Subject: Tracked bomb disposal robot for airport response vehicles

Hello,

We fit out response vehicles for airport police, about 60 a year. Each needs a tracked ordnance disposal robot with a manipulator arm, so that nobody walks up to a suspect bag.

It rides folded in a bay 1,100 mm long and 900 mm high, and must pass doors with 800 mm clear width. It may weigh 120 kg at most, because it is also lifted by a small crane. It drives up our 20° loading ramp and makes at least 1.5 m/s on tarmac. Stones 70 mm high must pass under its belly.

The arm must hold 5 kg at 1 m straight ahead of its base, and pick the same load off the ground in front of the robot. Bags and boxes up to 180 mm wide must fit the jaws. If power fails, the arm must stay where it is and keep its grip. We also need one punch and two rams with each robot. The arm should take these and put them back by itself, and their holder must come off without tools.

The operator sees only through cameras. He has to see where he drives, forward and back, watch the jaws, and look around from above, also at night. The police already use cameras and spotlights in 42 mm round housings and swap them by hand, so please take those. The link to our control desk is 2.4 GHz.

Anyone next to the robot must be able to stop every movement at once, on the ramp too, without losing picture or radio. If it dies out there, we drag it back by rope.

It works in rain and dirt and is hosed down afterwards, so IP65. A mission lasts two hours. Our vehicles have 10 A chargers for 48 V lithium batteries, and charging should not mean opening the robot.

This is a premium product. Reliability comes before price, but we will compare offers.

Regards,
Vehicle integration

**Design reasoning**

**What the ramp and the outstretched arm demand**

- Ramp: 120 kg plus 5 kg on 20° needs 125 × 9.81 × sin 20° = 419 N, plus rolling resistance.
- Shoulder: the load at its longest lever, centred between the pads, gives 5 × 9.81 × 1.13 = 55 N m. I estimate another 115 N m from the arm's own weight, so 170 N m in all, to be tested. The same estimate gives 70 N m at the elbow and 20 N m at the wrist.
- Tipping: arm and load exert less than 170 N m about the front idlers' ground line, which lies 170 mm ahead of the shoulder. The rest, some 80 kg centred near mid-length, holds 80 × 9.81 × 0.31 = 243 N m.

**Design decisions**

1. **Width and tracks.** I take 700 mm over the tracks, which leaves 50 mm each side in the door for steering error. Linked steel tracks would have 64 pins a side at this tooth pitch, all open to grit. I choose endless rubber belts over an aramid ply of 78 × 1.6 mm. The ply is rated at 41 kN; peak pull is 90 N m / 0.135 m = 667 N. Four road wheels a side sit in pairs on bogies that rock ±10°, so one wheel can rise 16 mm above its partner. Fixed wheels would put a stone's load on one axle. The front idler slides 5 mm back to slip the belt on, and 16 mm forward to tension it.

2. **Hull.** It is a welded box of 5052 plate. A folded thin sheet has no edge to tap; the 10 mm sides and ends take M5 threads for the deck directly, and pockets down to 3 mm remove weight. The belly is 4 mm thick and its only holes are two drains. Batteries and the power tray stand on 20 mm ribs, so a dent does not reach the cells.

3. **An arm that folds over the hull.** A single 1 m boom with its shoulder 370 mm up touches the ground only at √(1² − 0.37²) = 0.93 m, always at nearly its full lever. Two links of 500 and 370 mm, with 244 mm from wrist to pad centre, reach 1,114 mm and fold to 787 mm height. A waist aims the arm, since steering the whole vehicle would be too coarse. Seen from the front, the arm stands 79 mm left of centre, the camera mast 146 mm right. With the arm folded, a rising shoulder would drive the gripper into the camera head, so the controller first turns the waist 12° away from the mast.

4. **Arm structure.** The upper arm is two 10 mm plates, 164 mm apart. One is driven; the other runs on ball bearings at shoulder and elbow, so the reducers do not take the side load alone. The forearm is a 70 × 25 × 3 mm box tube beside the arm's middle plane. A closed section suits the twist from that offset. Bending through its root screw holes is 70,000 × 35 / 255,000 = 10 MPa.

5. **Joint drives.** Worm gearboxes with 0.3° of play would let the gripper wander 6 mm at 1.13 m. I use hollow strain wave reducers and frameless motors in three sizes, all with the same spring-applied brake:

| Axis | Needs, N m | Rated, N m | Reducer mean, N m | Brake at output, N m |
|---|---|---|---|---|
| Waist, 20° cross slope | 58 | 225 | 281 | 400 |
| Shoulder | 170 | 225 | 281 | 400 |
| Elbow | 70 | 90 | 108 | 400 |
| Wrist pitch | 20 | 35 | 51 | 250 |
| Wrist roll, load 50 mm off axis | 2.5 | 35 | 51 | 250 |
| Each track on the ramp | 28 | 36, peak 90 | – | braked motor |
| Tilt, 2 kg at 80 mm (pan needs less) | 1.6 | 3.5 | – | self-locking worm |

   Brake figures are 2.5 N m times the ratio, before friction.

6. **Gripper.** Fingers on a single pivot would meet a box at an angle. Parallel links keep the pads upright from 0 to 210 mm. One Tr10 × 2 screw with right and left threads moves both sides. Its 4° lead angle is below the friction angle, about 6° at a friction of 0.1, so it holds without power. With 2.7 N m and an assumed efficiency of 0.3, each nut pushes 1,270 N. The weakest grip, with the links upright, is then 1,270 × 20 / 80 = 318 N.

7. **Stopping without going blind.** One cut-off for everything would kill the picture. The stop button's two contacts break the contactor and a separate stop relay. All ten drives lose power and the brakes fall in; computer, radio and cameras stay on. The relay cuts the track brakes' own 24 V, so they also close when the motors generate downhill.

8. **Eyes.** Fixed cameras look forward, rearward, from the wrist and out of the palm. Two printed clamps on a pan and tilt mast take the 42 mm camera and spotlight, each with a T-handle screw.

9. **Tools.** Three sockets with 5 mm funnels and ball plungers guide the handles in. The rack hooks onto two pins at its rear and closes with two toggle latches.

**Leads through the joints**

Two power cores and one data cable run through 12 mm bores in waist, shoulder, elbow and wrist pitch, wide enough for finished leads with their plugs. The roll joint's bore passes the gripper's two leads. Slit silicone bungs close the tubes. At the wrist the leads leave the forearm in two jacketed loops, which are the arm's most exposed spot. The gripper comes off with the wrist shut, because its two leads end in sealed plugs.

**How 60 a year are made**

- Hull plates, deck, rack: laser cut, bent or routed where needed. Casting tools would not pay.
- Housings, palm, bogies, wheels, shafts: milled and turned from bar.
- Covers, fingers, clamps: printed in PA12, which needs no mould.
- Tracks: moulded on a mandrel over the bought ply. This is the one large tool.
- Bought: reducers, motors, brakes, track gearmotors, batteries, cameras, latches, lead screw.

**Order of assembly and service**

1. Weld the hull, face its rim, fit the drains, tow eye and shunt regulator.
2. Fit track drives, bogies and idlers; slip the belts on and tension them.
3. Fit the other electronics, then the deck, then the waist from above. Add mast, batteries, hatches, aerial and rack.
4. Add shoulder, left arm plate, forearm and wrist with their caps off. Draw the leads through, plug them in, then close the shoulder and elbow caps and fit the forearm cover.
5. Add right arm plate and cable duct, close the wrist's caps and cover, and fit the gripper last.
6. For service, the waist lifts out of the deck and the mast unplugs at three sockets.

**Check against the brief**

- Door 800 mm: met, 700 mm.
- Bay 1,100 × 900 mm: met, 925 mm long (941 mm at full belt take-up) and 787 mm high.
- Mass 120 kg: to be weighed. My estimate is about 100 kg, above the 88 kg that I first assumed from robots of this class.
- Belly clearance 70 mm: met, 80 mm under the drain screws.
- 1.5 m/s: met, 2 rev/s × 2π × 0.135 m = 1.7 m/s.
- 20° ramp: met on torque, 533 N rated against 419 N; grip and rolling resistance to be tested.
- 5 kg at 1 m ahead: met by calculation, 1.11 m. Toward the mast the shoulder must stop early, and reach falls to about 0.85 m.
- Pick-up from the ground ahead: met. With the shoulder at its 105° limit the elbow is 370 + 500 × sin 29° = 612 mm up; forearm and open gripper reach 370 + 256 = 626 mm down.
- Jaws 180 mm: met, 210 mm.
- Holding without power: met by calculation; the grip is still to be tested under vibration, since its motor has no brake.
- One punch and two rams: met, all three in the rack. Arm takes and returns tools: to be tested. Rack off without tools: met.
- Views ahead, behind and of the jaws: met by day. At night the views ahead and of the jaws are to be tested, and the view behind is missed: the rear camera has no lamp, and a tool in the right socket stops the spotlight at least 30° short of straight back, so a rear lamp must be added. All-round view from above: missed in part. With a tool in the right socket the mast camera pans at most from −135° to 150°, and with the arm folded only to 15° on one side. So on missions the controller keeps the elbow opened by more than 20° from its folded position, except while the arm takes or returns a tool. The right socket must move clear of the camera. Its new place is to be worked out, since the gripper must still reach the tool and the lowered arm must still pass it.
- 2.4 GHz: met for the band, by radio and aerial. We have yet to ask for the control desk's protocol.
- 42 mm housings swapped by hand: met for the housings; voltage, video signal and plugs of the police's units must be agreed with the buyer. A box screwed down over the spotlight's lead would cost two screws at every swap, so this one snaps onto the head with two hooks and pulls off by hand. Hooks alone would slide down the cheek's plain edges, so two 5 mm pegs on the box enter holes in the cheek and fix its height. The lead's loop is to be tested over the whole pan and tilt range.
- Stop with picture kept: met by circuit, to be tested on the ramp. Missed from the front: the one button sits on the rear deck, 0.79 m away behind the moving arm. The front must get a second button, in series with the first. Its place is to be worked out: computer and radio fill the front wall's inside, and a bag that the robot nudges must not press the button. Reaching it past the arm is to be tested too.
- Dragging back: to be tested. The track brakes have no hand release, so the tracks skid. At 120 kg and friction 0.8 that is 942 N on an eye rated for 140 kg. One person cannot pull that by hand: either a vehicle or winch does, which the buyer must confirm, or the brakes need a release worked from outside.
- Crane: to be tested. There are four eyes, each rated 140 kg, but the slings need a spreader to clear the arm. We supply one with each robot, made to keep the slings off the camera head too. It is to be weighed with the robot, since the crane lifts both.
- IP65: to be tested.
- Two hours: to be tested. Two 48 V, 12 Ah packs hold 1,152 Wh, so the average may be 576 W.
- Charging without opening the robot: met through a rear socket. At 10 A, contacts and a fuse for 10 A would run at their full rating. For hours a fuse should carry about 80% of its rating at most: 10 / 0.8 = 12.5 A, so fuse, socket and leads are rated 15 A. Changing packs means ten hatch screws.
- 60 a year: the processes suit it.
- Price: not costed; to be worked out before we make an offer.

The model that follows does not yet contain the right socket's new place, the front stop button, the rear lamp or the crane's spreader. All four must be settled before we release it.

design.py (build123d, millimetres) builds the pieces and their assembly, and ends with product, the parts list, where each made piece names the folder of its shop programs. Its other words: bodies: what moves as one, the first standing still; joins: how the copies of a body hold; joints: a tree, each at 0 in the pose drawn; stops: copies that meet at the end of a range; loops: pins that close a linkage; couples: gears, screws, belts and cables; rolls: how it runs on the floor; cables: drawn only; order: each copy with the way it comes from, and how far; show: about six seconds of the product at work; along: threaded on before the wire is fixed; yearly: how many are made in a year; spec: the ratings, loads, sizes and flows of such a product; drives: what moves each axis; tools: tool points with their payload. Part 1 of 5:

FILE: design.py
"""Tracked ordnance disposal robot: two rubber tracks, a five-axis arm with a linkage gripper, and a pan and tilt head."""

import math
from collections import defaultdict, namedtuple
from contextlib import contextmanager
from functools import partial

from build123d import *


# ---------------------------------------------------------------- threads and fits
PITCH = {3: 0.5, 4: 0.7, 5: 0.8, 6: 1, 8: 1.25, 12: 1.75}
CLEARANCE = {3: 3.4, 4: 4.5, 5: 5.5, 6: 6.6, 8: 9}
CAP_HEAD = {3: 5.5, 4: 7, 5: 8.5, 6: 10, 8: 13}
BUTTON_HEAD = {3: 5.7, 4: 7.6, 5: 9.5, 6: 10.5, 8: 14}
LEAD_IN = 0.5  # chamfer at bores, spigots and shaft ends
SLIP = 0.03  # play of pilots and bonded seats, taken off the shaft
TIGHT = 0.02  # an N7 seat for a bearing that has a shoulder on one side only
RUN = 0.07  # play of pins that turn
BEARINGS = {"6002": (15, 32, 9), "6005": (25, 47, 12), "6202": (15, 35, 11), "6805": (25, 37, 7), "6902": (15, 28, 7), "6903": (17, 30, 7)}
SHELL = 2.5  # wall of the printed covers
GROMMET_HOLE, GROMMET_BORE = 16, 12
GLAND_THREAD, GLAND_PITCH, GLAND_HOLE, GLAND_H = 16, 1.5, 16.4, 22  # split glands: the hole and the nut pass the leads' plugs
SOCKET_HOLE, SOCKET_SEAT, SOCKET_TAIL, SOCKET_FACE, DECK_PLUG_L, DECK_PLUG_THREAD = 16.2, 22, 9, 10, 44, 8.5  # M12 panel sockets to IEC 61076-2-101, on the same M16 thread
CAMERA_PLUG, MOTOR_PLUG = (5, 0.5, 7, 20), (8, 1, 9, 32)  # sealed M5 and M8 plugs: thread, pitch, diameter, length
POWER_CORE, MOTOR_CORE, DATA_CABLE, LOOP_JACKET = 2.8, 2, 4.5, 6.5  # in the arm: silicone cores of 1.5 and of 1 mm2, the data cable, the jacket of the open loops

# ---------------------------------------------------------------- tracks and running gear
WIDTH, TRACK_W = 700, 105
TRACK_X = (WIDTH - TRACK_W) / 2
WHEEL_BASE = 620
WHEEL_R, BELT_T, LUG_H = 130, 10, 12.5
AXLE_Z = WHEEL_R + BELT_T + LUG_H
CORD_R = WHEEL_R + BELT_T / 2
CORD_W, CORD_T = 78, 1.6  # an endless aramid ply, under 4.2 of rubber on both faces and 13.5 at its edges
LUGS, LUG_W, LUG_FOOT, LUG_TOP = 32, 70, 24, 19
LUG_PITCH = (2 * WHEEL_BASE + 2 * math.pi * CORD_R) / LUGS
RIB_W, RIB_L, EDGE_T = 12, 10, 6  # along both edges, two to a lug, and the belt's thickness between them
HORN_PHASE = 32  # degrees above the idler's axis at which a pair of horns stands
HORN_X, HORN_D, HORN_TIP, HORN_H = 31, 16, 10, 27
TOOTH_R, TOOTH_W, WHEEL_TEETH, TOOTH_GAP_R = 6, 14, 26, 7.5  # drive teeth inside the belt
WHEEL_W, WHEEL_WEB, WHEEL_RIM_R, WHEEL_BOSS_R, WHEEL_WINDOW, WHEEL_WINDOW_PCD = 40, 5, 119, 26, 56, 142
ROAD_D, ROAD_W, ROAD_GROOVE_W, ROAD_GROOVE_H, ROAD_SPACING = 85, 40, 18, 15, 92
ROAD_Z = LUG_H + BELT_T + ROAD_D / 2
BOGIE_Y, BOGIE_Z, BOGIE_T, BOGIE_BOSS_D, BOGIE_BOSS_L = 97, 112, 16, 38, 44
BOGIE_ROCK, BOGIE_STOP, BOGIE_SLOT, STOP_SLEEVE = 10, 40, 17, (8.4, 16, 22)  # degrees each way; radius and width of the stop's slot
BOGIE_PIN_D, BOGIE_SPIGOT, BOGIE_FLANGE, BOGIE_FLANGE_T, BOGIE_PCD = 20, 16, 58, 6, 41
BUSH_D, BUSH_LENGTH, BUSH_FLANGE, BUSH_FLANGE_T = 26, 20, 32, 3  # two in each bogie
AXLE_ROOT_X, AXLE_D, AXLE_COLLAR, AXLE_COLLAR_T, AXLE_THREAD, AXLE_THREAD_L, SEAL_W = 252, 22, 30, 6, 12, 12.5, 7
SEAL_LEAD_IN = (1.2, 2.6)  # height and length of the cone on which the seal's lips climb the axle, to DIN 3760
SLIDE_ENDS, SLIDE_H, SLIDE_WAIST, SLIDE_T, SLIDE_BOSS, SLIDE_SLACK, SLIDE_TAKE_UP = (-79, 90), 72, 44, 14, 36, 5, 16
SLIDE_SCREWS = [(y, z) for y in (-62, 62) for z in (-24, 24)]  # a straight key reaches them through the idler's windows
JACK_Y, JACK_SIZE, JACK_SCREWS, JACK_OFFSET, JACK_SCREW_L = -201, (20, 52, 20), (-16, 16), 10, 60
DRIVE_PCD, DRIVE_FRAME, DRIVE_L, DRIVE_SHAFT, DRIVE_STUB = 70, 86, 208, 25, 20  # 80 mm servo gearbox
HUB_FLANGE, HUB_FLANGE_T, HUB_D, HUB_L = 90, 8, 57, 50

# ---------------------------------------------------------------- hull
HULL_X, WALL = 226, 10
INNER_X = HULL_X - WALL
FRONT_Y, REAR_Y = -412, 400
GASKET_T, GASKET_GAP, DECK_T, DECK_Z = 2, 1.6, 6, 256  # the deck's gasket is squeezed by a fifth, on a rim that is faced after welding
RIM_Z = DECK_Z - DECK_T - GASKET_GAP
FRONT_WALL_Z, REAR_WALL_Z, BELLY_Z, BELLY_T = 165, 145, 85, 4
FLOOR_Z = BELLY_Z + BELLY_T
BELLY_LINE = [(FRONT_Y + BELLY_T / 2, FRONT_WALL_Z), (FRONT_Y + BELLY_T / 2, 141), (-330, BELLY_Z + BELLY_T / 2), (345, BELLY_Z + BELLY_T / 2), (REAR_Y - BELLY_T / 2, 121), (REAR_Y - BELLY_T / 2, REAR_WALL_Z)]
FLOOR_RIB_H, LIMBER_D = 20, 12  # packs and power tray stand on ribs, so that a dent in the belly doesn't reach them
RIB_TOP = FLOOR_Z + FLOOR_RIB_H
SIDE_OUTLINE = [(FRONT_Y, RIM_Z), (FRONT_Y, 138), (-331, BELLY_Z - 2), (346, BELLY_Z - 2), (REAR_Y, 118), (REAR_Y, RIM_Z)]
SIDE_POCKETS, SIDE_WEB = [((-396, -264), (196, 228)), ((-232, -44), (180, 228)), ((-184, -130), (100, 168)), ((-64, 40), (116, 168)), ((-16, 40), (180, 228)), ((72, 188), (168, 228)), ((130, 256), (116, 148)), ((220, 384), (202, 228))], 3
REAR_POCKET = ((28, 200), (160, 196))
DECK_POCKETS, DECK_WEB = [((-176, -34), (250, 378)), ((-22, 120), (250, 378)), ((-164, 30), (-390, -268))], 3  # in its underside
BEAM_Y, BEAM_H = (-250, -30), 55  # cross members under the arm
RIM_SCREWS_Y = [-384 + 84 * k for k in range(10)]
RIM_SCREWS_X = (-145, -48, 48, 145)
CROSS_ROWS = (FRONT_Y + WALL / 2, *BEAM_Y, REAR_Y - WALL / 2)
DECK_SCREWS = [(s * (HULL_X - WALL / 2), y) for s in (-1, 1) for y in RIM_SCREWS_Y] + [(x, y) for y in CROSS_ROWS for x in RIM_SCREWS_X]
Hatch = namedtuple("Hatch", "at opening lip thickness screw spans")
HATCH_Y = 115
PACK_HATCH = Hatch((0, HATCH_Y), (350, 205), 18, 3, 5, (3, 2))  # over the packs and the track drivers
SERVICE_HATCH = Hatch((116, -128), (160, 152), 16, 2, 4, (2, 2))  # over the fuses, the contactor and the power board
FOAM_T, REBATE_W, REBATE_H = 3, 6, 2  # the lids are screwed down on the deck and squeeze their foam by a third
LIFTING_EYES, TOW_EYE_Z = [(x, y) for x in (-200, 200) for y in (-236, 365)], 165
EYE_SEAL, EYE_SEAL_SEAT = (12, 1.5), (15.2, 1.2)  # an O-ring under each lifting eye's collar, squeezed by a fifth
DRAINS, DRAIN_HOLE = [(x, -312) for x in (-65, 65)], 10.5
PLATE_T, PLATE_H, CAMERA_Z, CAMERA_D, BEZEL_D, BEZEL_H, BEZEL_PCD = 3, 85, 207, 24, 46, 8, 38
LATCH_X, LATCH_PLATE, LATCH_W, LATCH_TAIL, LATCH_HOOK, LATCH_WIRE = 201, (50, 85, 2), 26, -70, 46, 3.5  # from the middle of its base
LATCH_SCREWS = [(x, z) for x in (-19, 9) for z in (-35, 35)]
CATCH_SCREWS = [(x, LATCH_HOOK + 11) for x in (-9, 9)]
REAR_FITTINGS = {"Charge socket": (120, 215, 20), "Main switch": (-120, 215, 19), "Vent": (60, 215, 12)}  # x, z, hole
STOP_AT, STOP_HOLE = (150, 330), 22.3
RACK_T, RACK_TOP, RACK_X, RACK_SCREW_Z = 3, 280, 224, 264
RACK_LINE = [(-415.5, 251), (-415.5, RACK_TOP - 1.5), (-359.5, RACK_TOP - 1.5), (-359.5, DECK_Z)]
KEEPER, KEEPER_Y, KEEPER_PIN, KEEPER_PIN_Z, KEEPER_HOLE, KEEPER_SCREWS = (28, 14, 14), -349, 6, 263, 6.8, (-9, 9)  # behind the rack, in line with the latches
TOOL_Y, TOOL_BALL, TOOL_BALL_Z, TOOL_LEAN, TOOL_SHANK, TOOL_GRIP = -385, 40, 23, 20, 16, 32
TOOL_FUNNEL, TOOL_DETENT_Z = 5, -4  # lead-in each side, and the groove that the ball drops into
BALL_PLUNGER_D = 6  # thread, M
BALL_PLUNGER_L = 14  # body length, without the nose
BALL_PLUNGER_NOSE = 3.5  # ball diameter
BALL_PLUNGER_S = 1  # stroke; the nose stands out as far
BALL_PLUNGER_SLOT = 1  # screwdriver slot's width; 0 with a hexagon socket
BALL_PLUNGER_HEX = 0  # hexagon socket across flats; 0 with a slot
BALL_PLUNGER_DEEP = 1.2  # depth of the slot or socket
TOOLS = [(-200, 0), (-97, 0), (52, 28)]  # x, and degrees that the socket is turned
AERIAL_AT, AERIAL_Z, AERIAL_FOOT, AERIAL_STRIP, AERIAL_T = (-273, -325), 340, -200, 32, 4
AERIAL_LINE = [(-186, DECK_Z + 2), (-224, DECK_Z + 2), (-224, AERIAL_Z - 2), (-288, AERIAL_Z - 2)]
AERIAL_STAY, AERIAL_STAY_W = (-262, 282), 7  # x where it meets the shelf, z where it meets the upright
AERIAL_GLAND = (-196, -290)
DECK_SOCKETS = {"Spotlight": (92, -233), "Tilt": (172, -233), "Zoom": (200, -275)}  # the head unplugs from the deck

# ---------------------------------------------------------------- supply and controls
PACK, PACK_GAP, PACK_FRAME_T, POST_Y = (160, 185, 115), 20, 10, (-50, 40)
POST_STUD, POST_SPIGOT = 11, 10
PACK_X = (PACK[0] + PACK_GAP) / 2
TRAY_AT, TRAY_SIZE, TRAY_T, BUFFER_H = (115, -128), (186, 196), 4, 15
TRAY_FEET_X, TRAY_FEET_Y, TRAY_WINDOW = (-82, 82), (-87, 87), (124, 72)
TRAY_FEET = [(x, y) for x in TRAY_FEET_X for y in TRAY_FEET_Y]
FLOOR_RIBS_Y = [TRAY_AT[1] + y for y in TRAY_FEET_Y] + [HATCH_Y + y for y in POST_Y]
BOARD_T, STANDOFF_H = 1.6, 6
POWER_BOARD, POWER_BOARD_Y = (160, 100), -28
POWER_BOARD_HOLES = [(x, y) for x in (-75, 75) for y in (-45, 45)]
POWER_PLUGS = {"battery": (58, 40), "contactor": (-58, 40), "coil": (-38, 38), "key": (72, 26), "stop": (72, 12), "left release": (72, -16), "right release": (72, -29), "computer": (58, -41), "tilt": (30, -42), "spotlight": (-4, -42), "pan": (-28, -42), "arm power": (-72, 2), "arm data": (-72, -22)}
SWITCHGEAR, EARS, FUSE_WAYS = {"Contactor": (-36, 48), "Fuse holder": (40, 62), "Minus bar": (-36, 82)}, 27, (-24, -8, 8, 24)
Unit = namedtuple("Unit", "length width height")  # a cased module with a foot at each corner
COMPUTER, RADIO, TRACK_DRIVER, SHUNT = Unit(120, 68, 36), Unit(110, 64, 24), Unit(130, 76, 32), Unit(140, 46, 28)
COMPUTER_X, RADIO_X, TRACK_DRIVER_AT, SHUNT_AT, UNIT_EAR = 100, -100, (130, 190), (-115, 172), 3

# ---------------------------------------------------------------- arm
ARM_X, WAIST_Y = -79, -140
UPPER_ARM, FOREARM, WRIST_OFFSET = 500, 370, 88
SHOULDER_ANGLE, FOREARM_ANGLE = 46, 6  # as folded, both rise toward the rear
TURRET_T, TURRET_X, SHOULDER_H, FOOT_T, FOOT_Y, FOOT_SCREW_Y, FOOT_SCREW_Z = 12, (-58, 58), 77, 14, 104, 92, (-9, -58)
FOOT_TUNNEL = (26, 18)  # width and height
WAIST_FLANGE, WAIST_FLANGE_T, WAIST_PILOT, WAIST_PCD = 196, 10, 160, 180  # the whole arm lifts out of the deck
ARM_GAP, ARM_PLATE_T, SHOULDER_R, ELBOW_R, ARM_COVER_X, DUCT_H = 82, 10, 54, 44, 42, 24
TIES, TIE_D, TIE_PILOT = (108, 335), 25, 16
ARM_COVER_ENDS, ARM_COVER_SCREWS = (84, 356), [(s, z) for s in (140, 300) for z in (-26, 26)]
DUCT_SCREWS = [(s, z) for s in (72, 250, 440) for z in (-30, 30)]
DUCT_WAIST, DUCT_WAIST_H, DUCT_RAMP = (140, 350), 10, 50  # low where it passes the stowed punch
ARM_POCKETS = [((152, 238), 34), ((262, 288), 32), ((358, 428), 30)]  # ends and half width
FORE_TUBE, FORE_WALL, FORE_START, FORE_END, NECK_L, NECK_T = (25, 70), 3, 62, 326, 135, 20
FORE_PLAY = (0.5, 0.8)  # of plug and tongue in the raw extrusion, across and in height; each is screwed against one wall only
FORE_ROOT_SCREWS = [(s, z) for s in (80, 122) for z in (-20, 20)]
FORE_END_SCREWS = [(s, z) for s in (286, 314) for z in (-20, 20)]
FORE_COVER_SCREWS, FORE_GROMMETS = [(101, -22), (101, 22)], (165, 232)
LUG_WEB, LUG_POCKET, LUG_PLUG, BOX_SCREWS = 6, 50, 52, [(334, -20), (334, 20)]
WRIST_R, PITCH_SEAT_X, ROLL_SEAT_Z = 43, -22, -64
WRIST_X, WRIST_FRONT, WRIST_BACK, WRIST_TOP, WRIST_CHIN = (-46, 27, 114), -146, 48, 73, -83
WRIST_SHELF, WRIST_BACK_SCREWS_X, WRIST_TOP_SCREW_X = -8, (-6, 16), 5
WRIST_CAMERA_SOCKET, LAMP_LEAD_Y, PLUG_HOLE = (10, -8), -92, 10
WRIST_CAMERA, WRIST_CAMERA_AT, LAMP_SCREWS, LAMP_D = (68, 50, 22), (39.5, -128, 53), [(88, -104), (88, -72)], 26
LAMP_AT, LAMP_WAY, GLARE_SHIELD = (72, -131, -62), (0, -14, -11), ((30, 70), 14)
BOX_X, BOX_GLANDS = (-99, -48.5), [(0, 22), (0, -26)]
BOX_OUTLINE = [(-60, 54), (-60, -50), (-28, -78), (24, -78), (100, -41), (100, 41), (24, 80), (-30, 80)]

# The joints' drives. Reducer: flange, its thickness, bolt circle, screw and its length; body and its depth under the seat;
# output's height, diameter, bolt circle and screw; hollow shaft and its bore; input's end, diameter, bolt circle, screw and its length.
# Motor: diameter, stack, overhang of the windings, air gap's diameter, rotor bore. Housing's length, output hub's thickness.
Drive = namedtuple("Drive", "size flange flange_t pcd screw screw_l body depth out_z out_d out_pcd out_screw shaft bore in_z in_d in_pcd in_screw in_screw_l motor stack winding gap_d rotor length hub_t")
LARGE = Drive(32, 147, 11, 132, 5, 20, 115, 32.5, 25, 97, 72, 5, 44, 36, 39.5, 54, 45, 4, 20, 100, 15, 6, 75, 62, 72, 6)
MEDIUM = Drive(25, 115, 9, 102, 4, 16, 90, 27.5, 21, 76, 57, 4, 35, 29, 33.5, 42, 35.5, 3, 20, 85, 13, 5.5, 63, 51, 72, 10)
SMALL = Drive(17, 84, 7, 74, 3, 12, 64, 28.5, 20, 54, 40, 3, 24, 19, 35.5, 32, 25.5, 3, 16, 60, 10, 4.5, 43, 33, 62, 9)
JOINT_SEAT_X = -ARM_GAP + LARGE.hub_t + LARGE.out_z
ROTOR_BEARING_SEAT, WAVE_WASHER, SPIGOT_PLAY = BEARINGS["6903"][1], (24.7, 29.6, 1.5), 0.15  # the outer ring slides in its H7 seat against the washer
REAR_WALL, SPIGOT_D, SPIGOT_H, HUB_PILOT, HUB_PILOT_H = 6, 67, 3, 24, 3
CAP_L, CAP_WALL, CAP_END, CAP_FLANGE, CAP_FLANGE_T, CAP_PCD, CAP_GROMMET = 59, 3, 4, 86, 5, 79, 42
HUB_SCREW_L, HUB_SCREW_SUNK, HUB_DOWEL, HUB_DOWEL_H = {32: 14, 25: 16, 17: 14}, 0.3, (3, 8), 2.5  # the hub's own two screws, by size; the dowel that clocks the link
BRAKE_D, BRAKE_L, BRAKE_PCD, LEADS_R, TAIL_D, TAIL_BORE = 64, 16, 56, 25, 17, 14.5
BRAKE_HUB_D, BRAKE_SQUARE, BRAKE_HUB_L, BRAKE_SET_Z, DOG_SCREW_R, DOG_POINT = 23.5, 20, 18.5, 15.5, 11.5, (2, 1)  # along z from the rotor's bearing
TUBE_D, TUBE_BORE, TUBE_BUSH_D, TUBE_BUSH_L = 14, 12, 16, 10  # the bore passes an XT30 plug
SEAL_STEM, SEAL_HEAD, SEAL_SQUEEZE, SEAL_SLIT = 6, 10, (1.2, 1.6), 0.3  # the soft silicone bungs in the tubes' mouths; oversize of stem and head
ARM_LEADS = [((0, -2.5), DATA_CABLE), ((-2.1, 2.4), POWER_CORE), ((2.1, 2.4), POWER_CORE)]  # place in the tube, and diameter
GRIP_LEADS = [((0, -2.5), 3), ((0, 2.5), 2)]
JOINT_BOARD_D, JOINT_BOARD_BORE, LEADS_HOLE = 65, 15.5, 8
MAGNET_D, MAGNET_T, MAGNET_HUB, MAGNET_GAP, SENSOR_R = 30, 2.5, 5, 1.3, 11.24  # nonius discs for the iC-MU, which stands 0.9 high in the gap
JOINT_PLUGS = {"cap power": (-12.75, 23.25), "tube power": (-2.5, 25.5), "cap data": (-18.75, -0.75), "tube data": (-25.75, -0.75), "motor": (21, -11.5), "brake": (0.5, -20), "gripper": (-15, -17.5), "camera": (-18.25, -10.5), "lamp": (-25.25, -10)}
PLUG_H = {"power": 18, "motor": 16.5, "gripper": 10, "data": 7.3, "brake": 7.3, "camera": 7.3, "lamp": 6.3}  # mated, up to where the lead can bend
SOCKET_H = 10.5  # of the XT30 and VH sockets
BRAKE_BACK = SPIGOT_H + BRAKE_L  # these four from the housing's rear face
BOARD_SEAT = BRAKE_BACK + STANDOFF_H
TAIL_END, TUBE_END = BRAKE_BACK + 4, BOARD_SEAT + BOARD_T + MAGNET_GAP + MAGNET_T + MAGNET_HUB

# ---------------------------------------------------------------- gripper, from the face of the roll hub
PALM_X, PALM_Y, PALM_H, PALM_TOP, PALM_ROOM_X, PALM_ROOM_Y, PALM_END_H, PALM_ACCESS = 116, 27, 48, 6, 106, 19, 28, 47
PIVOT_X, PIVOT_SPACING, PIVOT_Z, LINK_L, LINK_W, LINK_T, LINK_ANGLE = 68, 30, -39, 80, 20, 6, 15
CRANK_H, CRANK_L, PIN_D, SPOOL_D, SPOOL_END, LINK_Y = 20, 31.5, 6, 12, 9, 12.5
SCREW_Z, SCREW_D, SCREW_LEAD, SCREW_HALF = PIVOT_Z + CRANK_H, 10, 2, 98  # twin lead screw Tr10 x 2
BUSH_THREAD, BUSH_PITCH, BUSH_L, NUT_D = 12, 1, 17.9, 18
NUT_PIN_D, NUT_PIN_Y, NUT_PIN_L, SHOE_D, SHOE_FLATS, SHOE_T, NUT_SCREW_Y = 8, 6.3, 20, 14, 10, 7.4, 9.3  # the head of each pin slides in the palm
OPENING, PAD_T, FINGER_L, PAD = 155, 3, 60, (44, 44)
FINGER_PLAY = 0.3  # at each face of the printed finger, to spools, pins' heads and clips
PINION_TEETH, IDLER_TEETH, BACKLASH, GEAR_W, GEAR_HUB, GEAR_X = 22, 34, 0.1, 8, 7, 26  # module 1
GRIP_MOTOR_Y, GRIP_MOTOR_X, GRIP_MOTOR_PCD, BRACKET_T = 55, 14, 32, 6
GRIP_SOCKET, PALM_NOTCH = (-96, 38, -42), (-4, 7)  # the motor's socket; x and size of the open way for its lead
IDLER_AT = (GRIP_MOTOR_Y / 2, SCREW_Z - math.sqrt(((PINION_TEETH + IDLER_TEETH) / 2) ** 2 - (GRIP_MOTOR_Y / 2) ** 2))
BRACKET_SCREWS = [(x, z) for x in (-38, -22) for z in (-13, -30)]
GUIDE_SCREWS, GUIDE_R, PALM_CAMERA_Y, GRIP_CAMERA = [(-19, 0), (19, 0)], 7.5, -9, (18, 14)
PALM_KNOB_Z, DOME_SCREWS, GUARD_SCREWS, HOOD = -35, [(-60, 0), (60, 0)], [(-34, -23), (34, -23), (-34, 23)], (-122, 46, 80)
CLOSED_ANGLE, OPEN_ANGLE = -45, 37
LOAD, LOAD_Z, STRAP_W, STRAP_X = (OPENING + 0.6, 44, 82), -175, (14, 20), -8

# ---------------------------------------------------------------- pan and tilt head, from the deck
MAST_AT, TILT_Z = (146, -305), 164
COLUMN_H, COLUMN_D, COLUMN_FOOT, COLUMN_FOOT_T, COLUMN_PCD, SLEEVE_W, SLEEVE_Z, SLEEVE_FLARE, LOWER_BEARING_Z = 134, 50, 96, 8, 80, 60, 36, (4, 12), 22
BARREL_D, BARREL_X, BARREL_FLAT, BARREL_SCREWS, PAN_SET_Z, TILT_SET_X = 50, 64, 22, (-16, 16), 13, 59
CHEEK_X, CHEEK_T, CHEEK_H, CHEEK_SCREWS, TILT_MOTOR_SLANT = 66, 10, 28, (-24, 18), 20
MOTOR_CHEEK = [(-36, -14), (34, -34), (46, 4), (26, CHEEK_H), (-36, CHEEK_H)]
TILT_COVER, TILT_COVER_SCREWS, HEAD_BOX_PEGS = [(-36, -12), (85, -55), (99, -12), (0, 27.5), (-36, 27.5)], [(-29, -4), (-29, 13)], [(-21, 0), (21, 0)]
WORM_BOX, WORM_SENSOR, WORM_SHAFT, WORM_SCREWS = ((-40, 18), 40, 33), (22, 3), (8, 22, 7), [(x, y) for x in (-35, 13) for y in (-15, 15)]
CRADLE_X, CRADLE_T, CRADLE_Y = 88, 14, (-38, 26)
POD_X, POD_Z, POD_D, POD_Y, POD_T, POD_SCREWS, POD_CLAMP_X, POD_CLAMP_Z, POD_NUT_Z = 62, 80, 42, -4, 28, (-14, 14), -29, 24, -13

X, Y, Z = Vector(1, 0, 0), Vector(0, 1, 0), Vector(0, 0, 1)
UP = (Align.CENTER, Align.CENTER, Align.MIN)


# ================================================================ sketches and features
def seat(origin, normal=Z, x_dir=None):
    """A place on a face, with z pointing out of it."""
    return Plane(origin=Vector(origin), x_dir=x_dir, z_dir=Vector(normal)).location


def up(z):
    return Pos(0, 0, z)


def spots(points, z=0, normal=Z):
    return [seat((x, y, z), normal) for x, y in points]


def ring(count, diameter, z=0, start=0, normal=Z):
    return spots([polar_point(diameter / 2, start + 360 * k / count) for k in range(count)], z, normal)


def polar_point(radius, degrees):
    return radius * math.cos(math.radians(degrees)), radius * math.sin(math.radians(degrees))


def shifted(frame, places):
    return [frame * place for place in places]


def outline(points, radius=0, plane=Plane.XY):
    with BuildSketch(plane) as shape:
        Polygon(*points, align=None)
        if radius:
            fillet(shape.vertices(), radius)
    return shape.sketch


def oblong(xs, ys, radius=0, plane=Plane.XY):
    return outline([(xs[0], ys[0]), (xs[1], ys[0]), (xs[1], ys[1]), (xs[0], ys[1])], radius, plane)


def disc(diameter, plane=Plane.XY, centre=(0, 0)):
    with BuildSketch(plane) as shape:
        with Locations(centre):
            Circle(diameter / 2)
    return shape.sketch


def taper(start, start_r, end, end_r, plane=Plane.XY):
    """Two circles on the x axis and their tangents."""
    slope = math.degrees(math.acos((start_r - end_r) / (end - start)))
    (ax, ay), (bx, by) = polar_point(start_r, slope), polar_point(end_r, slope)
    with BuildSketch(plane) as shape:
        with BuildLine():
            Line((start + ax, ay), (end + bx, by))
            ThreePointArc((end + bx, by), (end + end_r, 0), (end + bx, -by))
            Line((end + bx, -by), (start + ax, -ay))
            ThreePointArc((start + ax, -ay), (start - start_r, 0), (start + ax, ay))
        make_face()
    return shape.sketch


def half_section(outside, inside=(), start=0, edge=LEAD_IN):
    """Half the section of a turned piece from (diameter, length) steps along z. Its ends and the mouths of its bores are chamfered."""
    def stairs(steps):
        points, z = [], start
        for diameter, length in steps:
            points += [(diameter / 2, z), (diameter / 2, z + length)]
            z += length
        return points

    corners = stairs(outside)
    end = corners[-1][1]
    bore = stairs(inside) or [(0, start), (0, end)]
    corners += [(bore[-1][0], end), *bore[-2::-1]]
    points = []
    for before, (r, z), after in zip(corners[-1:] + corners, corners, corners[1:] + corners[:1]):
        a, b = Vector(before) - Vector(r, z), Vector(after) - Vector(r, z)
        if edge and r and z in (start, end) and min(a.length, b.length) >= 3 * edge:
            points += [tuple(Vector(r, z) + way.normalized() * edge)[:2] for way in (a, b)]
        else:
            points.append((r, z))
    return outline(points, plane=Plane.XZ)


def bent_section(line, thickness, radius, plane):
    """The section of a bent strip from its middle line."""
    points = [Vector(p) for p in line]
    ways = [(b - a).normalized() for a, b in zip(points, points[1:])]
    sides, bends = [], []
    for side in (1, -1):
        edge = []
        for point, before, after in zip(points, ways[:1] + ways, ways + ways[-1:]):
            edge.append(point + Z.cross(before + after) * (side * thickness / 2 / (1 + before.dot(after))))
            if abs(turn := before.cross(after).Z) > 1e-6:
                bends.append((edge[-1], radius + thickness * (turn * side < 0)))
        sides += edge[::side]
    with BuildSketch(plane) as shape:
        Polygon(*sides, align=None)
        for corner, r in bends:
            fillet(shape.vertices().sort_by_distance(corner)[0], r)
    return shape.sketch


def cut(places, *steps):
    """Sinks a round hole of (diameter, depth) points at each place."""
    with BuildPart() as tool:
        revolve(outline([(0, 0), *[(d / 2, -z) for d, z in steps], *[(0, -steps[-1][1])] * bool(steps[-1][0])], plane=Plane.XZ), Axis.Z)
    with Locations(*places):
        add(tool.part, mode=Mode.SUBTRACT)


def holes(places, diameter, depth):
    cut(places, (diameter, 0), (diameter, depth))


def clearance_holes(places, size, depth, sunk=0):
    head = [(CAP_HEAD[size] + 1.5, 0), (CAP_HEAD[size] + 1.5, sunk)] * bool(sunk)
    cut(places, *head, (CLEARANCE[size], sunk), (CLEARANCE[size], depth))


def countersunk_holes(places, size, depth, sunk=0):
    """For ISO 10642 heads."""
    cut(places, (2.24 * size + 2 * sunk, 0), (CLEARANCE[size], 1.12 * size + sunk - CLEARANCE[size] / 2), (CLEARANCE[size], depth))


def blind_threads(places, size, depth):
    """A tapped hole with the tap drill's run-on and point."""
    core, floor = size - PITCH[size], depth + 2 * PITCH[size]
    cut(places, (size, 0), (size, depth), (core, depth), (core, floor), (0, floor + 0.3 * core))


def posts(places, diameter, height):
    with Locations(*places):
        Cylinder(diameter / 2, height, align=UP)


def block(xs, ys, zs, radius=0, mode=Mode.ADD):
    extrude(oblong(xs, ys, radius, Plane.XY.offset(zs[0])), zs[1] - zs[0], mode=mode)


def around(half):
    return -half, half


def thread(size, place, depth, male=False, pitch=None):
    """A thread of a bought unit, from its place down."""
    return {"male": male, "d": size, "pitch": pitch or PITCH[size], "from": tuple(place.position), "to": tuple((place * Pos(0, 0, -depth)).position)}


# ================================================================ standard parts
KEY_SIZE = {3: 2.5, 4: 3, 5: 4, 6: 5, 8: 6}
NUT = {4: (7, 3.2), 8: (13, 6.8)}


def hex_socket(across, top, depth):
    with BuildSketch(Plane.XY.offset(top)) as key:
        RegularPolygon(across / 2, 6, major_radius=False)
    extrude(key.sketch, -depth, mode=Mode.SUBTRACT)


def shank(size, length):
    return [(0, -length), (size / 2 - 0.1 * size, -length), (size / 2, 0.1 * size - length), (size / 2, 0)]


def make_cap_screw(size, length):
    r = CAP_HEAD[size] / 2
    with BuildPart() as screw:
        revolve(outline([*shank(size, length), (r, 0), (r, 0.9 * size), (0.9 * r, size), (0, size)], plane=Plane.XZ), Axis.Z)
        hex_socket(KEY_SIZE[size], size, 0.55 * size)
    return screw.part


def make_button_screw(size, length, head=None):
    r, high = (head or BUTTON_HEAD[size]) / 2, 0.55 * size
    with BuildPart() as screw:
        with BuildSketch(Plane.XZ):
            with BuildLine():
                Polyline((0.5 * size, high), (0, high), *shank(size, length), (r, 0), (r, 0.15 * high))
                SagittaArc((r, 0.15 * high), (0.5 * size, high), -0.1 * high)
            make_face()
        revolve(axis=Axis.Z)
        hex_socket(0.62 * size, high, 0.6 * high)
    return screw.part


def make_hex_screw(size, length):
    with BuildPart() as screw:
        revolve(outline([*shank(size, length), (0, 0)], plane=Plane.XZ), Axis.Z)
        with BuildSketch():
            RegularPolygon(NUT[size][0] / 2, 6, major_radius=False)
        extrude(amount=0.66 * size)
    return screw.part


def make_countersunk_screw(size, length):
    with BuildPart() as screw:
        revolve(outline([*shank(size, length)[:3], (size / 2, -0.62 * size), (1.12 * size, 0), (0, 0)], plane=Plane.XZ), Axis.Z)
        hex_socket(0.62 * size, 0, 0.4 * size)
    return screw.part


def make_set_screw(size, length):
    with BuildPart() as screw:
        revolve(outline([*shank(size, length), (0, 0)], plane=Plane.XZ), Axis.Z)
        hex_socket(size / 2, 0, size / 2)
    return screw.part


def make_dog_screw(size, length):
    diameter, long = DOG_POINT
    with BuildPart() as screw:
        revolve(half_section([(diameter, long), (size, length - long)], start=-length, edge=0), Axis.Z)
        hex_socket(size / 2, 0, size / 2)
    return screw.part


def make_thumb_screw(size, length):
    with BuildPart() as screw:
        revolve(outline([*shank(size, length), (size, 0), (size, size), (1.8 * size, size), (1.8 * size, 2 * size), (0, 2 * size)], plane=Plane.XZ), Axis.Z)
    return screw.part


def make_nut(size):
    with BuildPart() as nut:
        with BuildSketch():
            RegularPolygon(NUT[size][0] / 2, 6, major_radius=False)
            Circle(size / 2, mode=Mode.SUBTRACT)
        extrude(amount=NUT[size][1])
    return nut.part


def make_lock_nut(size):
    across, high = NUT[size]
    with BuildPart() as nut:
        add(make_nut(size))
        revolve(oblong((size / 2, across / 2 - 0.3), (high, 1.25 * size), plane=Plane.XZ), Axis.Z)
    return nut.part


def make_rotor_bearing_ring(outer):
    """A 6903 with its row of balls, drawn as a rib, through which the wave washer loads the shaft."""
    bore, outside, width = BEARINGS["6903"]
    play = 0 if outer else 0.05
    row = oblong((race_of("6903") / 2 - 0.5 - play, outside / 2 - 1), (width / 2 - 0.75 - play, width / 2 + 0.75 + play), plane=Plane.XZ)
    with BuildPart() as ring:
        add(make_bearing_ring("6903", outer))
        revolve(row, Axis.Z, mode=Mode.ADD if outer else Mode.SUBTRACT)
    return ring.part


def make_ring(bore, outside, height):
    with BuildPart() as part:
        revolve(half_section([(outside, height)], [(bore, height)], edge=0), Axis.Z)
    return part.part


def race_of(number):
    bore, outside, _ = BEARINGS[number]
    return bore + 0.32 * (outside - bore)


def make_bearing_ring(number, outer):
    bore, outside, width = BEARINGS[number]
    return make_ring(race_of(number) + 0.4, outside, width) if outer else make_ring(bore, race_of(number), width)


def make_circlip(bore, outside, thickness):
    with BuildPart() as clip:
        with BuildSketch():
            Circle(outside / 2)
            Circle(bore / 2, mode=Mode.SUBTRACT)
            Rectangle(0.22 * bore, outside, align=(Align.CENTER, Align.MAX), mode=Mode.SUBTRACT)
        extrude(amount=thickness)
    return clip.part


def make_e_clip():
    with BuildPart() as clip:
        with BuildSketch():
            Circle(5.5)
            Circle(2.5, mode=Mode.SUBTRACT)
            Polygon((-2.05, 0), (2.05, 0), (2.05, -2), (3.5, -6), (-3.5, -6), (-2.05, -2), align=None, mode=Mode.SUBTRACT)
        extrude(amount=0.7)
    return clip.part


def make_key(width, height, length):
    with BuildPart() as key:
        with BuildSketch():
            SlotOverall(length, width)
        extrude(amount=height)
    return key.part


def make_o_ring(bore, cord):
    with BuildPart() as seal:
        Torus((bore + cord) / 2, cord / 2)
    return seal.part


def make_insert(size, length):
    with BuildPart() as insert:
        revolve(half_section([(size + 1, length)], [(size, length)], -length, 0), Axis.Z)
    return insert.part


def make_shaft_seal(shaft, outside):
    """Its air side lies on z = 0."""
    r, rim = shaft / 2, outside / 2
    with BuildPart() as seal:
        revolve(outline([(r + 1.5, 0), (rim, 0), (rim, SEAL_W), (rim - 2.3, SEAL_W), (rim - 2.3, 2), (r + 2.2, 2), (r + 2.2, 6.6), (r + 1.6, 6.6), (r, 5), (r + 1.4, 2), (r, 0.5)], plane=Plane.XZ), Axis.Z)
    return seal.part


def make_hub_cap():
    with BuildPart() as cap:
        posts([Pos()], BEARINGS["6202"][1], SEAL_W)
        holes([seat((0, 0, 0), -Z)], BEARINGS["6202"][1] - 4, SEAL_W - 2)
    return cap.part


def make_eye_bolt():
    """DIN 580 M8; its ring lies in the xz plane."""
    with BuildPart() as bolt:
        revolve(outline([*shank(8, 13), (10, 0), (10, 3), (7, 6), (0, 6)], plane=Plane.XZ), Axis.Z)
        with Locations(seat((0, 0, 18), Y)):
            Torus(14, 4)
    return bolt.part


def make_ball_plunger_body():
    r = BALL_PLUNGER_NOSE / 2
    lip = 0.12 * r
    mouth = math.sqrt(r * r - max(0, r - BALL_PLUNGER_S - lip) ** 2) + 0.02
    with BuildPart() as body:
        with Locations((0, 0, -BALL_PLUNGER_L / 2)):
            Cylinder(BALL_PLUNGER_D / 2, BALL_PLUNGER_L)
        chamfer(body.edges().filter_by(GeomType.CIRCLE), 0.08 * BALL_PLUNGER_D)
        with Locations((0, 0, -lip / 2)):
            Cylinder(mouth, lip, mode=Mode.SUBTRACT)  # rolled in, keeps the ball
        with Locations((0, 0, -lip - 0.3 * BALL_PLUNGER_L)):
            Cylinder(r + 0.05, 0.6 * BALL_PLUNGER_L, mode=Mode.SUBTRACT)  # room for the spring
        if BALL_PLUNGER_SLOT:
            with Locations((0, 0, BALL_PLUNGER_DEEP / 2 - BALL_PLUNGER_L)):
                Box(2 * BALL_PLUNGER_D, BALL_PLUNGER_SLOT, BALL_PLUNGER_DEEP, mode=Mode.SUBTRACT)
        else:
            with BuildSketch(Plane.XY.offset(-BALL_PLUNGER_L)):
                RegularPolygon(BALL_PLUNGER_HEX / 2, 6, major_radius=False)
            extrude(amount=BALL_PLUNGER_DEEP, mode=Mode.SUBTRACT)
    return body.part


def make_ball_plunger_ball():
    with BuildPart() as ball:
        with Locations((0, 0, BALL_PLUNGER_S - BALL_PLUNGER_NOSE / 2)):
            Sphere(BALL_PLUNGER_NOSE / 2)
    return ball.part


def make_clinch_nut():
    with BuildPart() as nut:
        revolve(half_section([(DRAIN_HOLE + 0.1, 2.2), (12.7, 5.5)], [(8, 7.7)], -2.2, 0), Axis.Z)
    return nut.part


def make_dowel(diameter, length):
    with BuildPart() as pin:
        revolve(half_section([(diameter, length)], edge=diameter / 10), Axis.Z)
    return pin.part


def make_standoff():
    with BuildPart() as standoff:
        with BuildSketch():
            RegularPolygon(2.75, 6, major_radius=False)
        extrude(amount=STANDOFF_H)
        posts([Pos(0, 0, -6)], 3, 6)
        holes([Pos(0, 0, STANDOFF_H)], 3, 5)
    return standoff.part


def make_gland():
    """It opens along its slit, and is closed round a lead that has its plugs on."""
    r = GLAND_THREAD / 2
    with BuildPart() as gland:
        with BuildSketch():
            RegularPolygon(r + 1.5, 6, major_radius=False)
        extrude(amount=3.5)
        revolve(outline([(0, -10), (r, -10), (r, 5.5), (r + 1.5, 5.5), (r + 1.5, 16.5), (6, GLAND_H), (0, GLAND_H)], plane=Plane.XZ), Axis.Z)
        holes([up(GLAND_H)], LOOP_JACKET, GLAND_H + 10)
        block((0, GLAND_THREAD), around(0.1), (-10, GLAND_H), mode=Mode.SUBTRACT)
    return gland.part


def make_deck_socket():
    """Its flange and sealing ring lie under z = 0."""
    with BuildPart() as socket:
        revolve(half_section([(GLAND_THREAD, SOCKET_TAIL - 3), (20, 3), (GLAND_THREAD, SOCKET_FACE)], start=-SOCKET_TAIL, edge=0.4), Axis.Z)
        holes([up(SOCKET_FACE)], 12, 9)
    return socket.part


def make_deck_plug():
    with BuildPart() as plug:
        revolve(half_section([(12, DECK_PLUG_THREAD), (15, 8), (13, DECK_PLUG_L - DECK_PLUG_THREAD - 18), (9, 10)], start=-DECK_PLUG_THREAD), Axis.Z)
    return plug.part


def make_plug(size, pitch, diameter, length):
    """Screws onto a socket that stands on z = 0."""
    with BuildPart() as plug:
        revolve(half_section([(diameter, length - 6), (diameter - 2, 6)], edge=0.3), Axis.Z)
        holes([seat((0, 0, 0), -Z)], size, size)
    return plug.part


def make_angled_plug(size, pitch, diameter, length):
    """Its lead leaves toward -x."""
    with BuildPart() as plug:
        posts([Pos()], diameter, length / 2)
        posts([seat((0, 0, length / 2 - 2.75), -X)], diameter - 2, length / 2)
        holes([seat((0, 0, 0), -Z)], size, size)
    return plug.part


def plug_socket(place, plug):
    """The threaded socket of a sealed unit."""
    posts([place], plug[0], plug[0] - 0.5)


def make_grommet():
    """Sits in a 3 mm wall, flat or curved, below z = 0."""
    with BuildPart() as grommet:
        revolve(half_section([(GROMMET_HOLE + 1.5, 1.5), (GROMMET_HOLE, 3.8), (GROMMET_HOLE + 1.5, 1.5)], [(GROMMET_BORE, 6.8)], -5.3, 0), Axis.Z)
    return grommet.part


def make_wave_washer():
    """Three waves of 0.4 strip, as squeezed; free, it stands 2.6 high."""
    bore, outside, high = WAVE_WASHER
    with BuildPart() as washer:
        for k in range(6):  # the waves are drawn as steps
            z = (high - 0.4) * (k % 2)
            revolve(oblong((bore / 2, outside / 2), (z, z + 0.4), plane=Plane.XZ.rotated((0, 0, 60 * k))), Axis.Z, 60)
            revolve(oblong((bore / 2, outside / 2), (0, high), plane=Plane.XZ.rotated((0, 0, 60 * k - 1))), Axis.Z, 2)
    return washer.part


# ================================================================ hull; plates are drawn flat, in the hull's coordinates
DRIVE_AT, IDLER_Y = (WHEEL_BASE / 2, AXLE_Z), -WHEEL_BASE / 2
BOGIE_SCREWS = [polar_point(BOGIE_PCD / 2, 45 + 90 * k) for k in range(4)]
DRIVE_SCREWS = [polar_point(DRIVE_PCD / 2, 45 + 90 * k) for k in range(4)]
BEZEL_SCREWS = [polar_point(BEZEL_PCD / 2, 90 + 120 * k) for k in range(3)]
LATCH_HOLES = [(s * (LATCH_X + x), CAMERA_Z + z) for s in (-1, 1) for x, z in LATCH_SCREWS]


def moved(points, origin):
    return [(x + origin[0], y + origin[1]) for x, y in points]


def unit_feet(unit):
    return [(x, y) for x in around(unit.length / 2 + 6) for y in around(unit.width / 2 - 8)]


def rim_threads(along):
    blind_threads([seat((u, RIM_Z, WALL / 2), Y) for u in along], 5, 14)


def make_hull_side(right):
    """Its pockets look into the hull."""
    with BuildPart() as side:
        with BuildSketch() as plate:
            Polygon(*SIDE_OUTLINE, align=None)
            fillet(plate.vertices().filter_by(lambda v: v.Y < RIM_Z), 8)
        extrude(amount=WALL)
        holes(spots([DRIVE_AT], WALL), BEARINGS["6005"][1] + 0.4, WALL)
        clearance_holes(spots(moved(DRIVE_SCREWS, DRIVE_AT), WALL), 6, WALL)
        holes(spots(moved(SLIDE_SCREWS, (IDLER_Y, AXLE_Z)) + [(y, BOGIE_Z + BOGIE_STOP) for y in around(BOGIE_Y)], WALL), 8, WALL)
        holes(spots([(JACK_Y, AXLE_Z + z) for z in JACK_SCREWS], WALL), 6, WALL)
        for y in around(BOGIE_Y):
            holes(spots([(y, BOGIE_Z)], WALL), BOGIE_SPIGOT, WALL)
            holes(spots(moved(BOGIE_SCREWS, (y, BOGIE_Z)), WALL), 6, WALL)
        holes(spots(moved(unit_feet(TRACK_DRIVER), TRACK_DRIVER_AT), WALL), 4, WALL)
        rim_threads(RIM_SCREWS_Y)
        for ys, zs in SIDE_POCKETS:
            block(ys, zs, (0, WALL - SIDE_WEB) if right else (SIDE_WEB, WALL), 10, Mode.SUBTRACT)
    return side.part


def camera_mount():
    holes(spots([(0, CAMERA_Z)], WALL), CAMERA_D + 0.6, WALL)
    holes(spots(moved(BEZEL_SCREWS, (0, CAMERA_Z)), WALL), 3, WALL)


def make_front_wall():
    with BuildPart() as wall:
        block(around(INNER_X), (FRONT_WALL_Z, RIM_Z), (0, WALL))
        camera_mount()
        feet = moved(unit_feet(COMPUTER), (COMPUTER_X, CAMERA_Z)) + moved(unit_feet(RADIO), (RADIO_X, CAMERA_Z))
        holes(spots(LATCH_HOLES + feet, WALL), 4, WALL)
        rim_threads(RIM_SCREWS_X)
    return wall.part


def make_rear_wall():
    with BuildPart() as wall:
        block(around(INNER_X), (REAR_WALL_Z, RIM_Z), (0, WALL))
        camera_mount()
        for x, z, diameter in REAR_FITTINGS.values():
            holes(spots([(x, z)], WALL), diameter, WALL)
        holes(spots([(0, TOW_EYE_Z)], WALL), 8, WALL)
        holes(spots(moved(unit_feet(SHUNT), SHUNT_AT), WALL), 4, WALL)
        rim_threads(RIM_SCREWS_X)
        block(*REAR_POCKET, (SIDE_WEB, WALL), 10, Mode.SUBTRACT)
    return wall.part


def make_cross_member():
    with BuildPart() as beam:
        block(around(INNER_X), (RIM_Z - BEAM_H, RIM_Z), (0, WALL))
        with BuildSketch():
            with Locations(*[(x, RIM_Z - 34) for x in (-135, 0, 135)]):
                SlotOverall(110, 22)
        extrude(amount=WALL, mode=Mode.SUBTRACT)
        rim_threads(RIM_SCREWS_X)
    return beam.part


def make_belly_pan():
    """Its only holes are the two drains."""
    with BuildPart() as pan:
        extrude(bent_section(BELLY_LINE, BELLY_T, BELLY_T, Plane.YZ), INNER_X, both=True)
        holes(spots(DRAINS, FLOOR_Z), DRAIN_HOLE, BELLY_T)
    return pan.part


def make_floor_rib():
    """Takes a pack post or two buffers in blind threads. Its notches clear the sides' seams and let water run to the drains."""
    with BuildPart() as rib:
        with BuildSketch():
            add(oblong(around(INNER_X), (FLOOR_Z, RIB_TOP)))
            with Locations(*[(x, FLOOR_Z) for x in (*around(INNER_X), *(x for x, _ in DRAINS))]):
                Circle(LIMBER_D / 2, mode=Mode.SUBTRACT)
        extrude(amount=WALL)
        blind_threads([seat((0, RIB_TOP, WALL / 2), Y)], 6, POST_STUD + 2)
        blind_threads([seat((TRAY_AT[0] + x, RIB_TOP, WALL / 2), Y) for x in TRAY_FEET_X], 5, 12)
    return rib.part


def make_deck_gasket():
    land = 14
    with BuildPart() as gasket:
        block(around(HULL_X), (FRONT_Y, REAR_Y), (0, GASKET_T))
        for front, rear in ((FRONT_Y + land, BEAM_Y[0] - land / 2), (BEAM_Y[0] + land / 2, BEAM_Y[1] - land / 2), (BEAM_Y[1] + land / 2, REAR_Y - land)):
            block(around(HULL_X - land), (front, rear), (0, GASKET_T), 5, Mode.SUBTRACT)
        clearance_holes(spots(DECK_SCREWS, GASKET_T), 5, GASKET_T)
    return gasket.part


def hatch_screws(hatch):
    xs, ys = ([(k / spans - 0.5) * (side + hatch.lip + REBATE_W) for k in range(spans + 1)] for side, spans in zip(hatch.opening, hatch.spans))
    return [(x, y) for x in xs for y in ys if x in (xs[0], xs[-1]) or y in (ys[0], ys[-1])]


def hatch_opening(hatch, wider=0, at=(0, 0), z=0):
    return oblong(*[(c - side / 2 - wider, c + side / 2 + wider) for c, side in zip(at, hatch.opening)], 6 + wider, Plane.XY.offset(z))


def waist_screws(z):
    return ring(12, WAIST_PCD, z, 15)

def make_deck():
    with BuildPart() as deck:
        block(around(HULL_X), (FRONT_Y, REAR_Y), (0, DECK_T), 3)
        clearance_holes(spots(DECK_SCREWS, DECK_T), 5, DECK_T)
        for hatch in (PACK_HATCH, SERVICE_HATCH):
            extrude(hatch_opening(hatch, 0, hatch.at), DECK_T, mode=Mode.SUBTRACT)
            extrude(hatch_opening(hatch, REBATE_W, hatch.at, DECK_T), -REBATE_H, mode=Mode.SUBTRACT)
            holes(spots(moved(hatch_screws(hatch), hatch.at), DECK_T), hatch.screw, DECK_T)
        holes(spots([(ARM_X, WAIST_Y)], DECK_T), WAIST_PILOT + 0.5, DECK_T)
        holes(shifted(Pos(ARM_X, WAIST_Y), waist_screws(DECK_T)), 6, DECK_T)
        holes(spots([MAST_AT], DECK_T), 14, DECK_T)
        countersunk_holes(spots(moved(WORM_SCREWS, MAST_AT), DECK_T), 4, DECK_T)
        bracket = [(AERIAL_FOOT, AERIAL_AT[1] + y) for y in around(8)]
        holes(spots(bracket, DECK_T) + shifted(Pos(*MAST_AT), ring(4, COLUMN_PCD, DECK_T)), 5, DECK_T)
        holes(spots([AERIAL_GLAND], DECK_T), GLAND_HOLE, DECK_T)
        cut(spots(DECK_SOCKETS.values(), 0, -Z), (SOCKET_SEAT, 0), (SOCKET_SEAT, DECK_T - DECK_WEB), (SOCKET_HOLE, DECK_T - DECK_WEB), (SOCKET_HOLE, DECK_T))
        for xs, ys in DECK_POCKETS:
            block(xs, ys, (0, DECK_T - DECK_WEB), 10, Mode.SUBTRACT)
        holes(spots([STOP_AT], DECK_T), STOP_HOLE, DECK_T)
        clearance_holes(spots(LIFTING_EYES, DECK_T), 8, DECK_T)
        holes(spots(LIFTING_EYES, DECK_T), *EYE_SEAL_SEAT)
        holes(spots([(s * LATCH_X + x, KEEPER_Y) for s in (-1, 1) for x in KEEPER_SCREWS], DECK_T), 4, DECK_T)
    return deck.part


def make_hatch(hatch):
    with BuildPart() as lid:
        block(*[around(side / 2 + hatch.lip) for side in hatch.opening], (0, hatch.thickness), 6)
        clearance_holes(spots(hatch_screws(hatch), hatch.thickness), hatch.screw, hatch.thickness)
    return lid.part


def make_hatch_gasket(hatch):
    with BuildPart() as gasket:
        extrude(hatch_opening(hatch, REBATE_W - 0.3), FOAM_T)
        extrude(hatch_opening(hatch), FOAM_T, mode=Mode.SUBTRACT)
    return gasket.part


def make_front_plate():
    with BuildPart() as plate:
        block(around(HULL_X), (FRONT_WALL_Z, FRONT_WALL_Z + PLATE_H), (0, PLATE_T), 2)
        holes(spots([(0, CAMERA_Z)], PLATE_T), CAMERA_D + 0.6, PLATE_T)
        clearance_holes(spots(moved(BEZEL_SCREWS, (0, CAMERA_Z)), PLATE_T), 3, PLATE_T)
        clearance_holes(spots(LATCH_HOLES, PLATE_T), 4, PLATE_T)
    return plate.part


def make_camera_bezel():
    with BuildPart() as bezel:
        revolve(half_section([(BEZEL_D, BEZEL_H)], [(30.2, 3), (CAMERA_D, BEZEL_H - 3)]), Axis.Z)
        clearance_holes(spots(BEZEL_SCREWS, BEZEL_H), 3, BEZEL_H)
    return bezel.part


def make_drive_camera():
    with BuildPart() as camera:
        revolve(half_section([(CAMERA_D, 34), (30, 3), (CAMERA_D - 1, 3)], start=-34), Axis.Z)
        holes([Pos(0, 0, 6)], 16, 2)
    return camera.part


def make_window(diameter, thickness=1.5):
    with BuildPart() as glass:
        Cylinder(diameter / 2, thickness, align=UP)
    return glass.part


# ---------------------------------------------------------------- latches, tool rack and aerial
def latch_ears(half_width, mode=Mode.ADD):
    extrude(disc(12, Plane.YZ, (16, 10)), half_width, both=True, mode=mode)


def make_latch_base():
    wide, high, thick = LATCH_PLATE
    with BuildPart() as base:
        block(around(wide / 2), around(high / 2), (0, thick), 3)
        block(around(7), (10, 22), (thick, 10))
        latch_ears(7)
        clearance_holes(spots({(s * x, z) for x, z in LATCH_SCREWS for s in (-1, 1)}, thick), 4, thick)
    return base.part


def make_latch_lever():
    with BuildPart() as lever:
        extrude(outline([(24, 6), (24, 18), (-50, 18), (LATCH_TAIL, 22), (LATCH_TAIL, 20), (-50, 15), (-10, 6)], 0.8, Plane.YZ), 9, both=True)
        block(around(7), (LATCH_TAIL, 25), (0, 16), mode=Mode.SUBTRACT)
        block(around(LATCH_W / 2), (LATCH_TAIL + 4, -18), (16, 18), 3)
        with Locations(*[seat((s * 7, -2, 9.4), s * X) for s in (-1, 1)]):
            Cylinder(LATCH_WIRE / 2, 2, align=UP, mode=Mode.SUBTRACT)
    return lever.part


def make_latch_bail():
    x, top = 11.5, LATCH_HOOK + LATCH_WIRE / 2
    with BuildPart() as bail:
        with BuildLine():
            path = FilletPolyline((-7, -2, 9.4), (-x, -2, 9.4), (-x, top, 9.4), (x, top, 9.4), (x, -2, 9.4), (7, -2, 9.4), radius=2.2)
        sweep(disc(LATCH_WIRE, Plane((-7, -2, 9.4), z_dir=-X)), path)
    return bail.part


def make_catch_plate():
    with BuildPart() as catch:
        block(around(15), (LATCH_HOOK, LATCH_HOOK + 17), (2, 3.5), 2)
        extrude(outline([(LATCH_HOOK + y, z) for y, z in ((-1.5, 2), (1, 2), (1, 3.5), (0, 3.5), (0, 11.2), (3, 12.5), (3, 14), (-1.5, 12.2))], plane=Plane.YZ), 7, both=True)
        clearance_holes(spots(CATCH_SCREWS, 3.5), 4, 1.5)
    return catch.part


RACK_FACE, RACK_BACK = RACK_LINE[0][0] - RACK_T / 2, RACK_LINE[-1][0] + RACK_T / 2
RACK_BLOCK_X = (RIM_SCREWS_X[0], RIM_SCREWS_X[-1])


def make_tool_rack():
    with BuildPart() as rack:
        extrude(bent_section(RACK_LINE, RACK_T, RACK_T, Plane.YZ), RACK_X, both=True)
        clearance_holes(spots([(x, TOOL_Y) for x, _ in TOOLS], RACK_TOP), 6, RACK_T)
        clearance_holes([seat((x, RACK_FACE, RACK_SCREW_Z), -Y) for x in RACK_BLOCK_X], 6, RACK_T)
        clearance_holes([seat((s * LATCH_X + x, RACK_FACE, CAMERA_Z + z), -Y) for s in (-1, 1) for x, z in CATCH_SCREWS], 4, RACK_T)
        holes([seat((x, RACK_BACK, KEEPER_PIN_Z), Y) for x in around(LATCH_X)], KEEPER_HOLE, RACK_T)
    return rack.part


KEEPER_SEAT = seat((0, KEEPER[1] / 2 - 2, KEEPER_PIN_Z - DECK_Z), -Y)


def make_rack_keeper():
    """Its pin holds the rack's rear leg down against the latches, which pull ahead of the deck's edge."""
    wide, deep, high = KEEPER
    with BuildPart() as keeper:
        block(around(wide / 2), around(deep / 2), (0, high), 2)
        clearance_holes(spots([(x, 0) for x in KEEPER_SCREWS], high), 4, high)
        holes([KEEPER_SEAT * up(deep - 2)], KEEPER_PIN, deep)
    return keeper.part


def make_rack_block():
    """Stands on the deck and locates the rack on the head of a deck screw."""
    with BuildPart() as foot:
        block(around(15), (0, 24), (0, 17), 2)
        holes(spots([(0, CROSS_ROWS[0] - RACK_FACE - RACK_T)], 0, -Z), BUTTON_HEAD[5] + 0.5, 3.5)
        holes([seat((0, 0, RACK_SCREW_Z - DECK_Z), -Y)], 6, 24)
    return foot.part


TOOL_SEAT = Pos(0, 0, TOOL_BALL_Z) * Rot(-TOOL_LEAN, 0, 0)
TOOL_DETENT = TOOL_SEAT * seat((0, -TOOL_SHANK / 2, TOOL_DETENT_Z), -Y)


def make_tool_socket():
    with BuildPart() as socket:
        with Locations(TOOL_SEAT):
            Sphere(TOOL_BALL / 2)
        posts([TOOL_SEAT], TOOL_GRIP + 3, 20)
        posts([Pos()], 26, 12)
        posts([TOOL_DETENT], 15, BALL_PLUNGER_L)
        bore = TOOL_SHANK + 0.6
        cut([TOOL_SEAT * up(20)], (bore + 2 * TOOL_FUNNEL, 0), (bore, 8), (bore, 30))
        cut([TOOL_DETENT * up(BALL_PLUNGER_L)], (7, 0), (7, 10), (6.4, 10), (6.4, BALL_PLUNGER_L + 2))
        holes([seat((0, 0, 0), -Z)], 7, 10)
    return socket.part


def make_tool_handle():
    with BuildPart() as handle:
        revolve(half_section([(TOOL_SHANK, TOOL_DETENT_Z + 7.5), (TOOL_SHANK - 2, 3), (TOOL_SHANK, 18.5 - TOOL_DETENT_Z), (TOOL_GRIP, 46)], start=-9, edge=1), Axis.Z)
        blind_threads([Pos(0, 0, 66)], 8, 14)
    return handle.part


def make_tool_head(*steps):
    with BuildPart() as head:
        revolve(half_section([(8, 10), (6, 2), *steps], start=-12, edge=0.8), Axis.Z)
    return head.part


make_ram_head = partial(make_tool_head, (28, 22))
make_punch_head = partial(make_tool_head, (30, 26), (20, 5), (22, 24))


def make_aerial_bracket():
    with BuildPart() as bracket:
        extrude(bent_section(AERIAL_LINE, AERIAL_T, AERIAL_T, Plane.XZ), AERIAL_STRIP / 2, both=True)
        clearance_holes(spots([(AERIAL_FOOT, y) for y in around(8)], DECK_Z + AERIAL_T), 5, AERIAL_T)
        holes(spots([(AERIAL_AT[0], 0)], AERIAL_Z), 12, AERIAL_T)
    return bracket.part


def make_aerial_stay():
    (x, z), upright, shelf = AERIAL_STAY, AERIAL_LINE[1][0] - AERIAL_T / 2, AERIAL_Z - AERIAL_T
    with BuildPart() as stay:
        extrude(outline([(x, shelf), (upright, z), (upright, z + AERIAL_STAY_W * (shelf - z) / (upright - x)), (x + AERIAL_STAY_W, shelf)]), AERIAL_T)
    return stay.part


def make_aerial_base():
    with BuildPart() as base:
        revolve(half_section([(12, 9), (14, 10), (18, 20), (20, 32)], start=-9), Axis.Z)
    return base.part
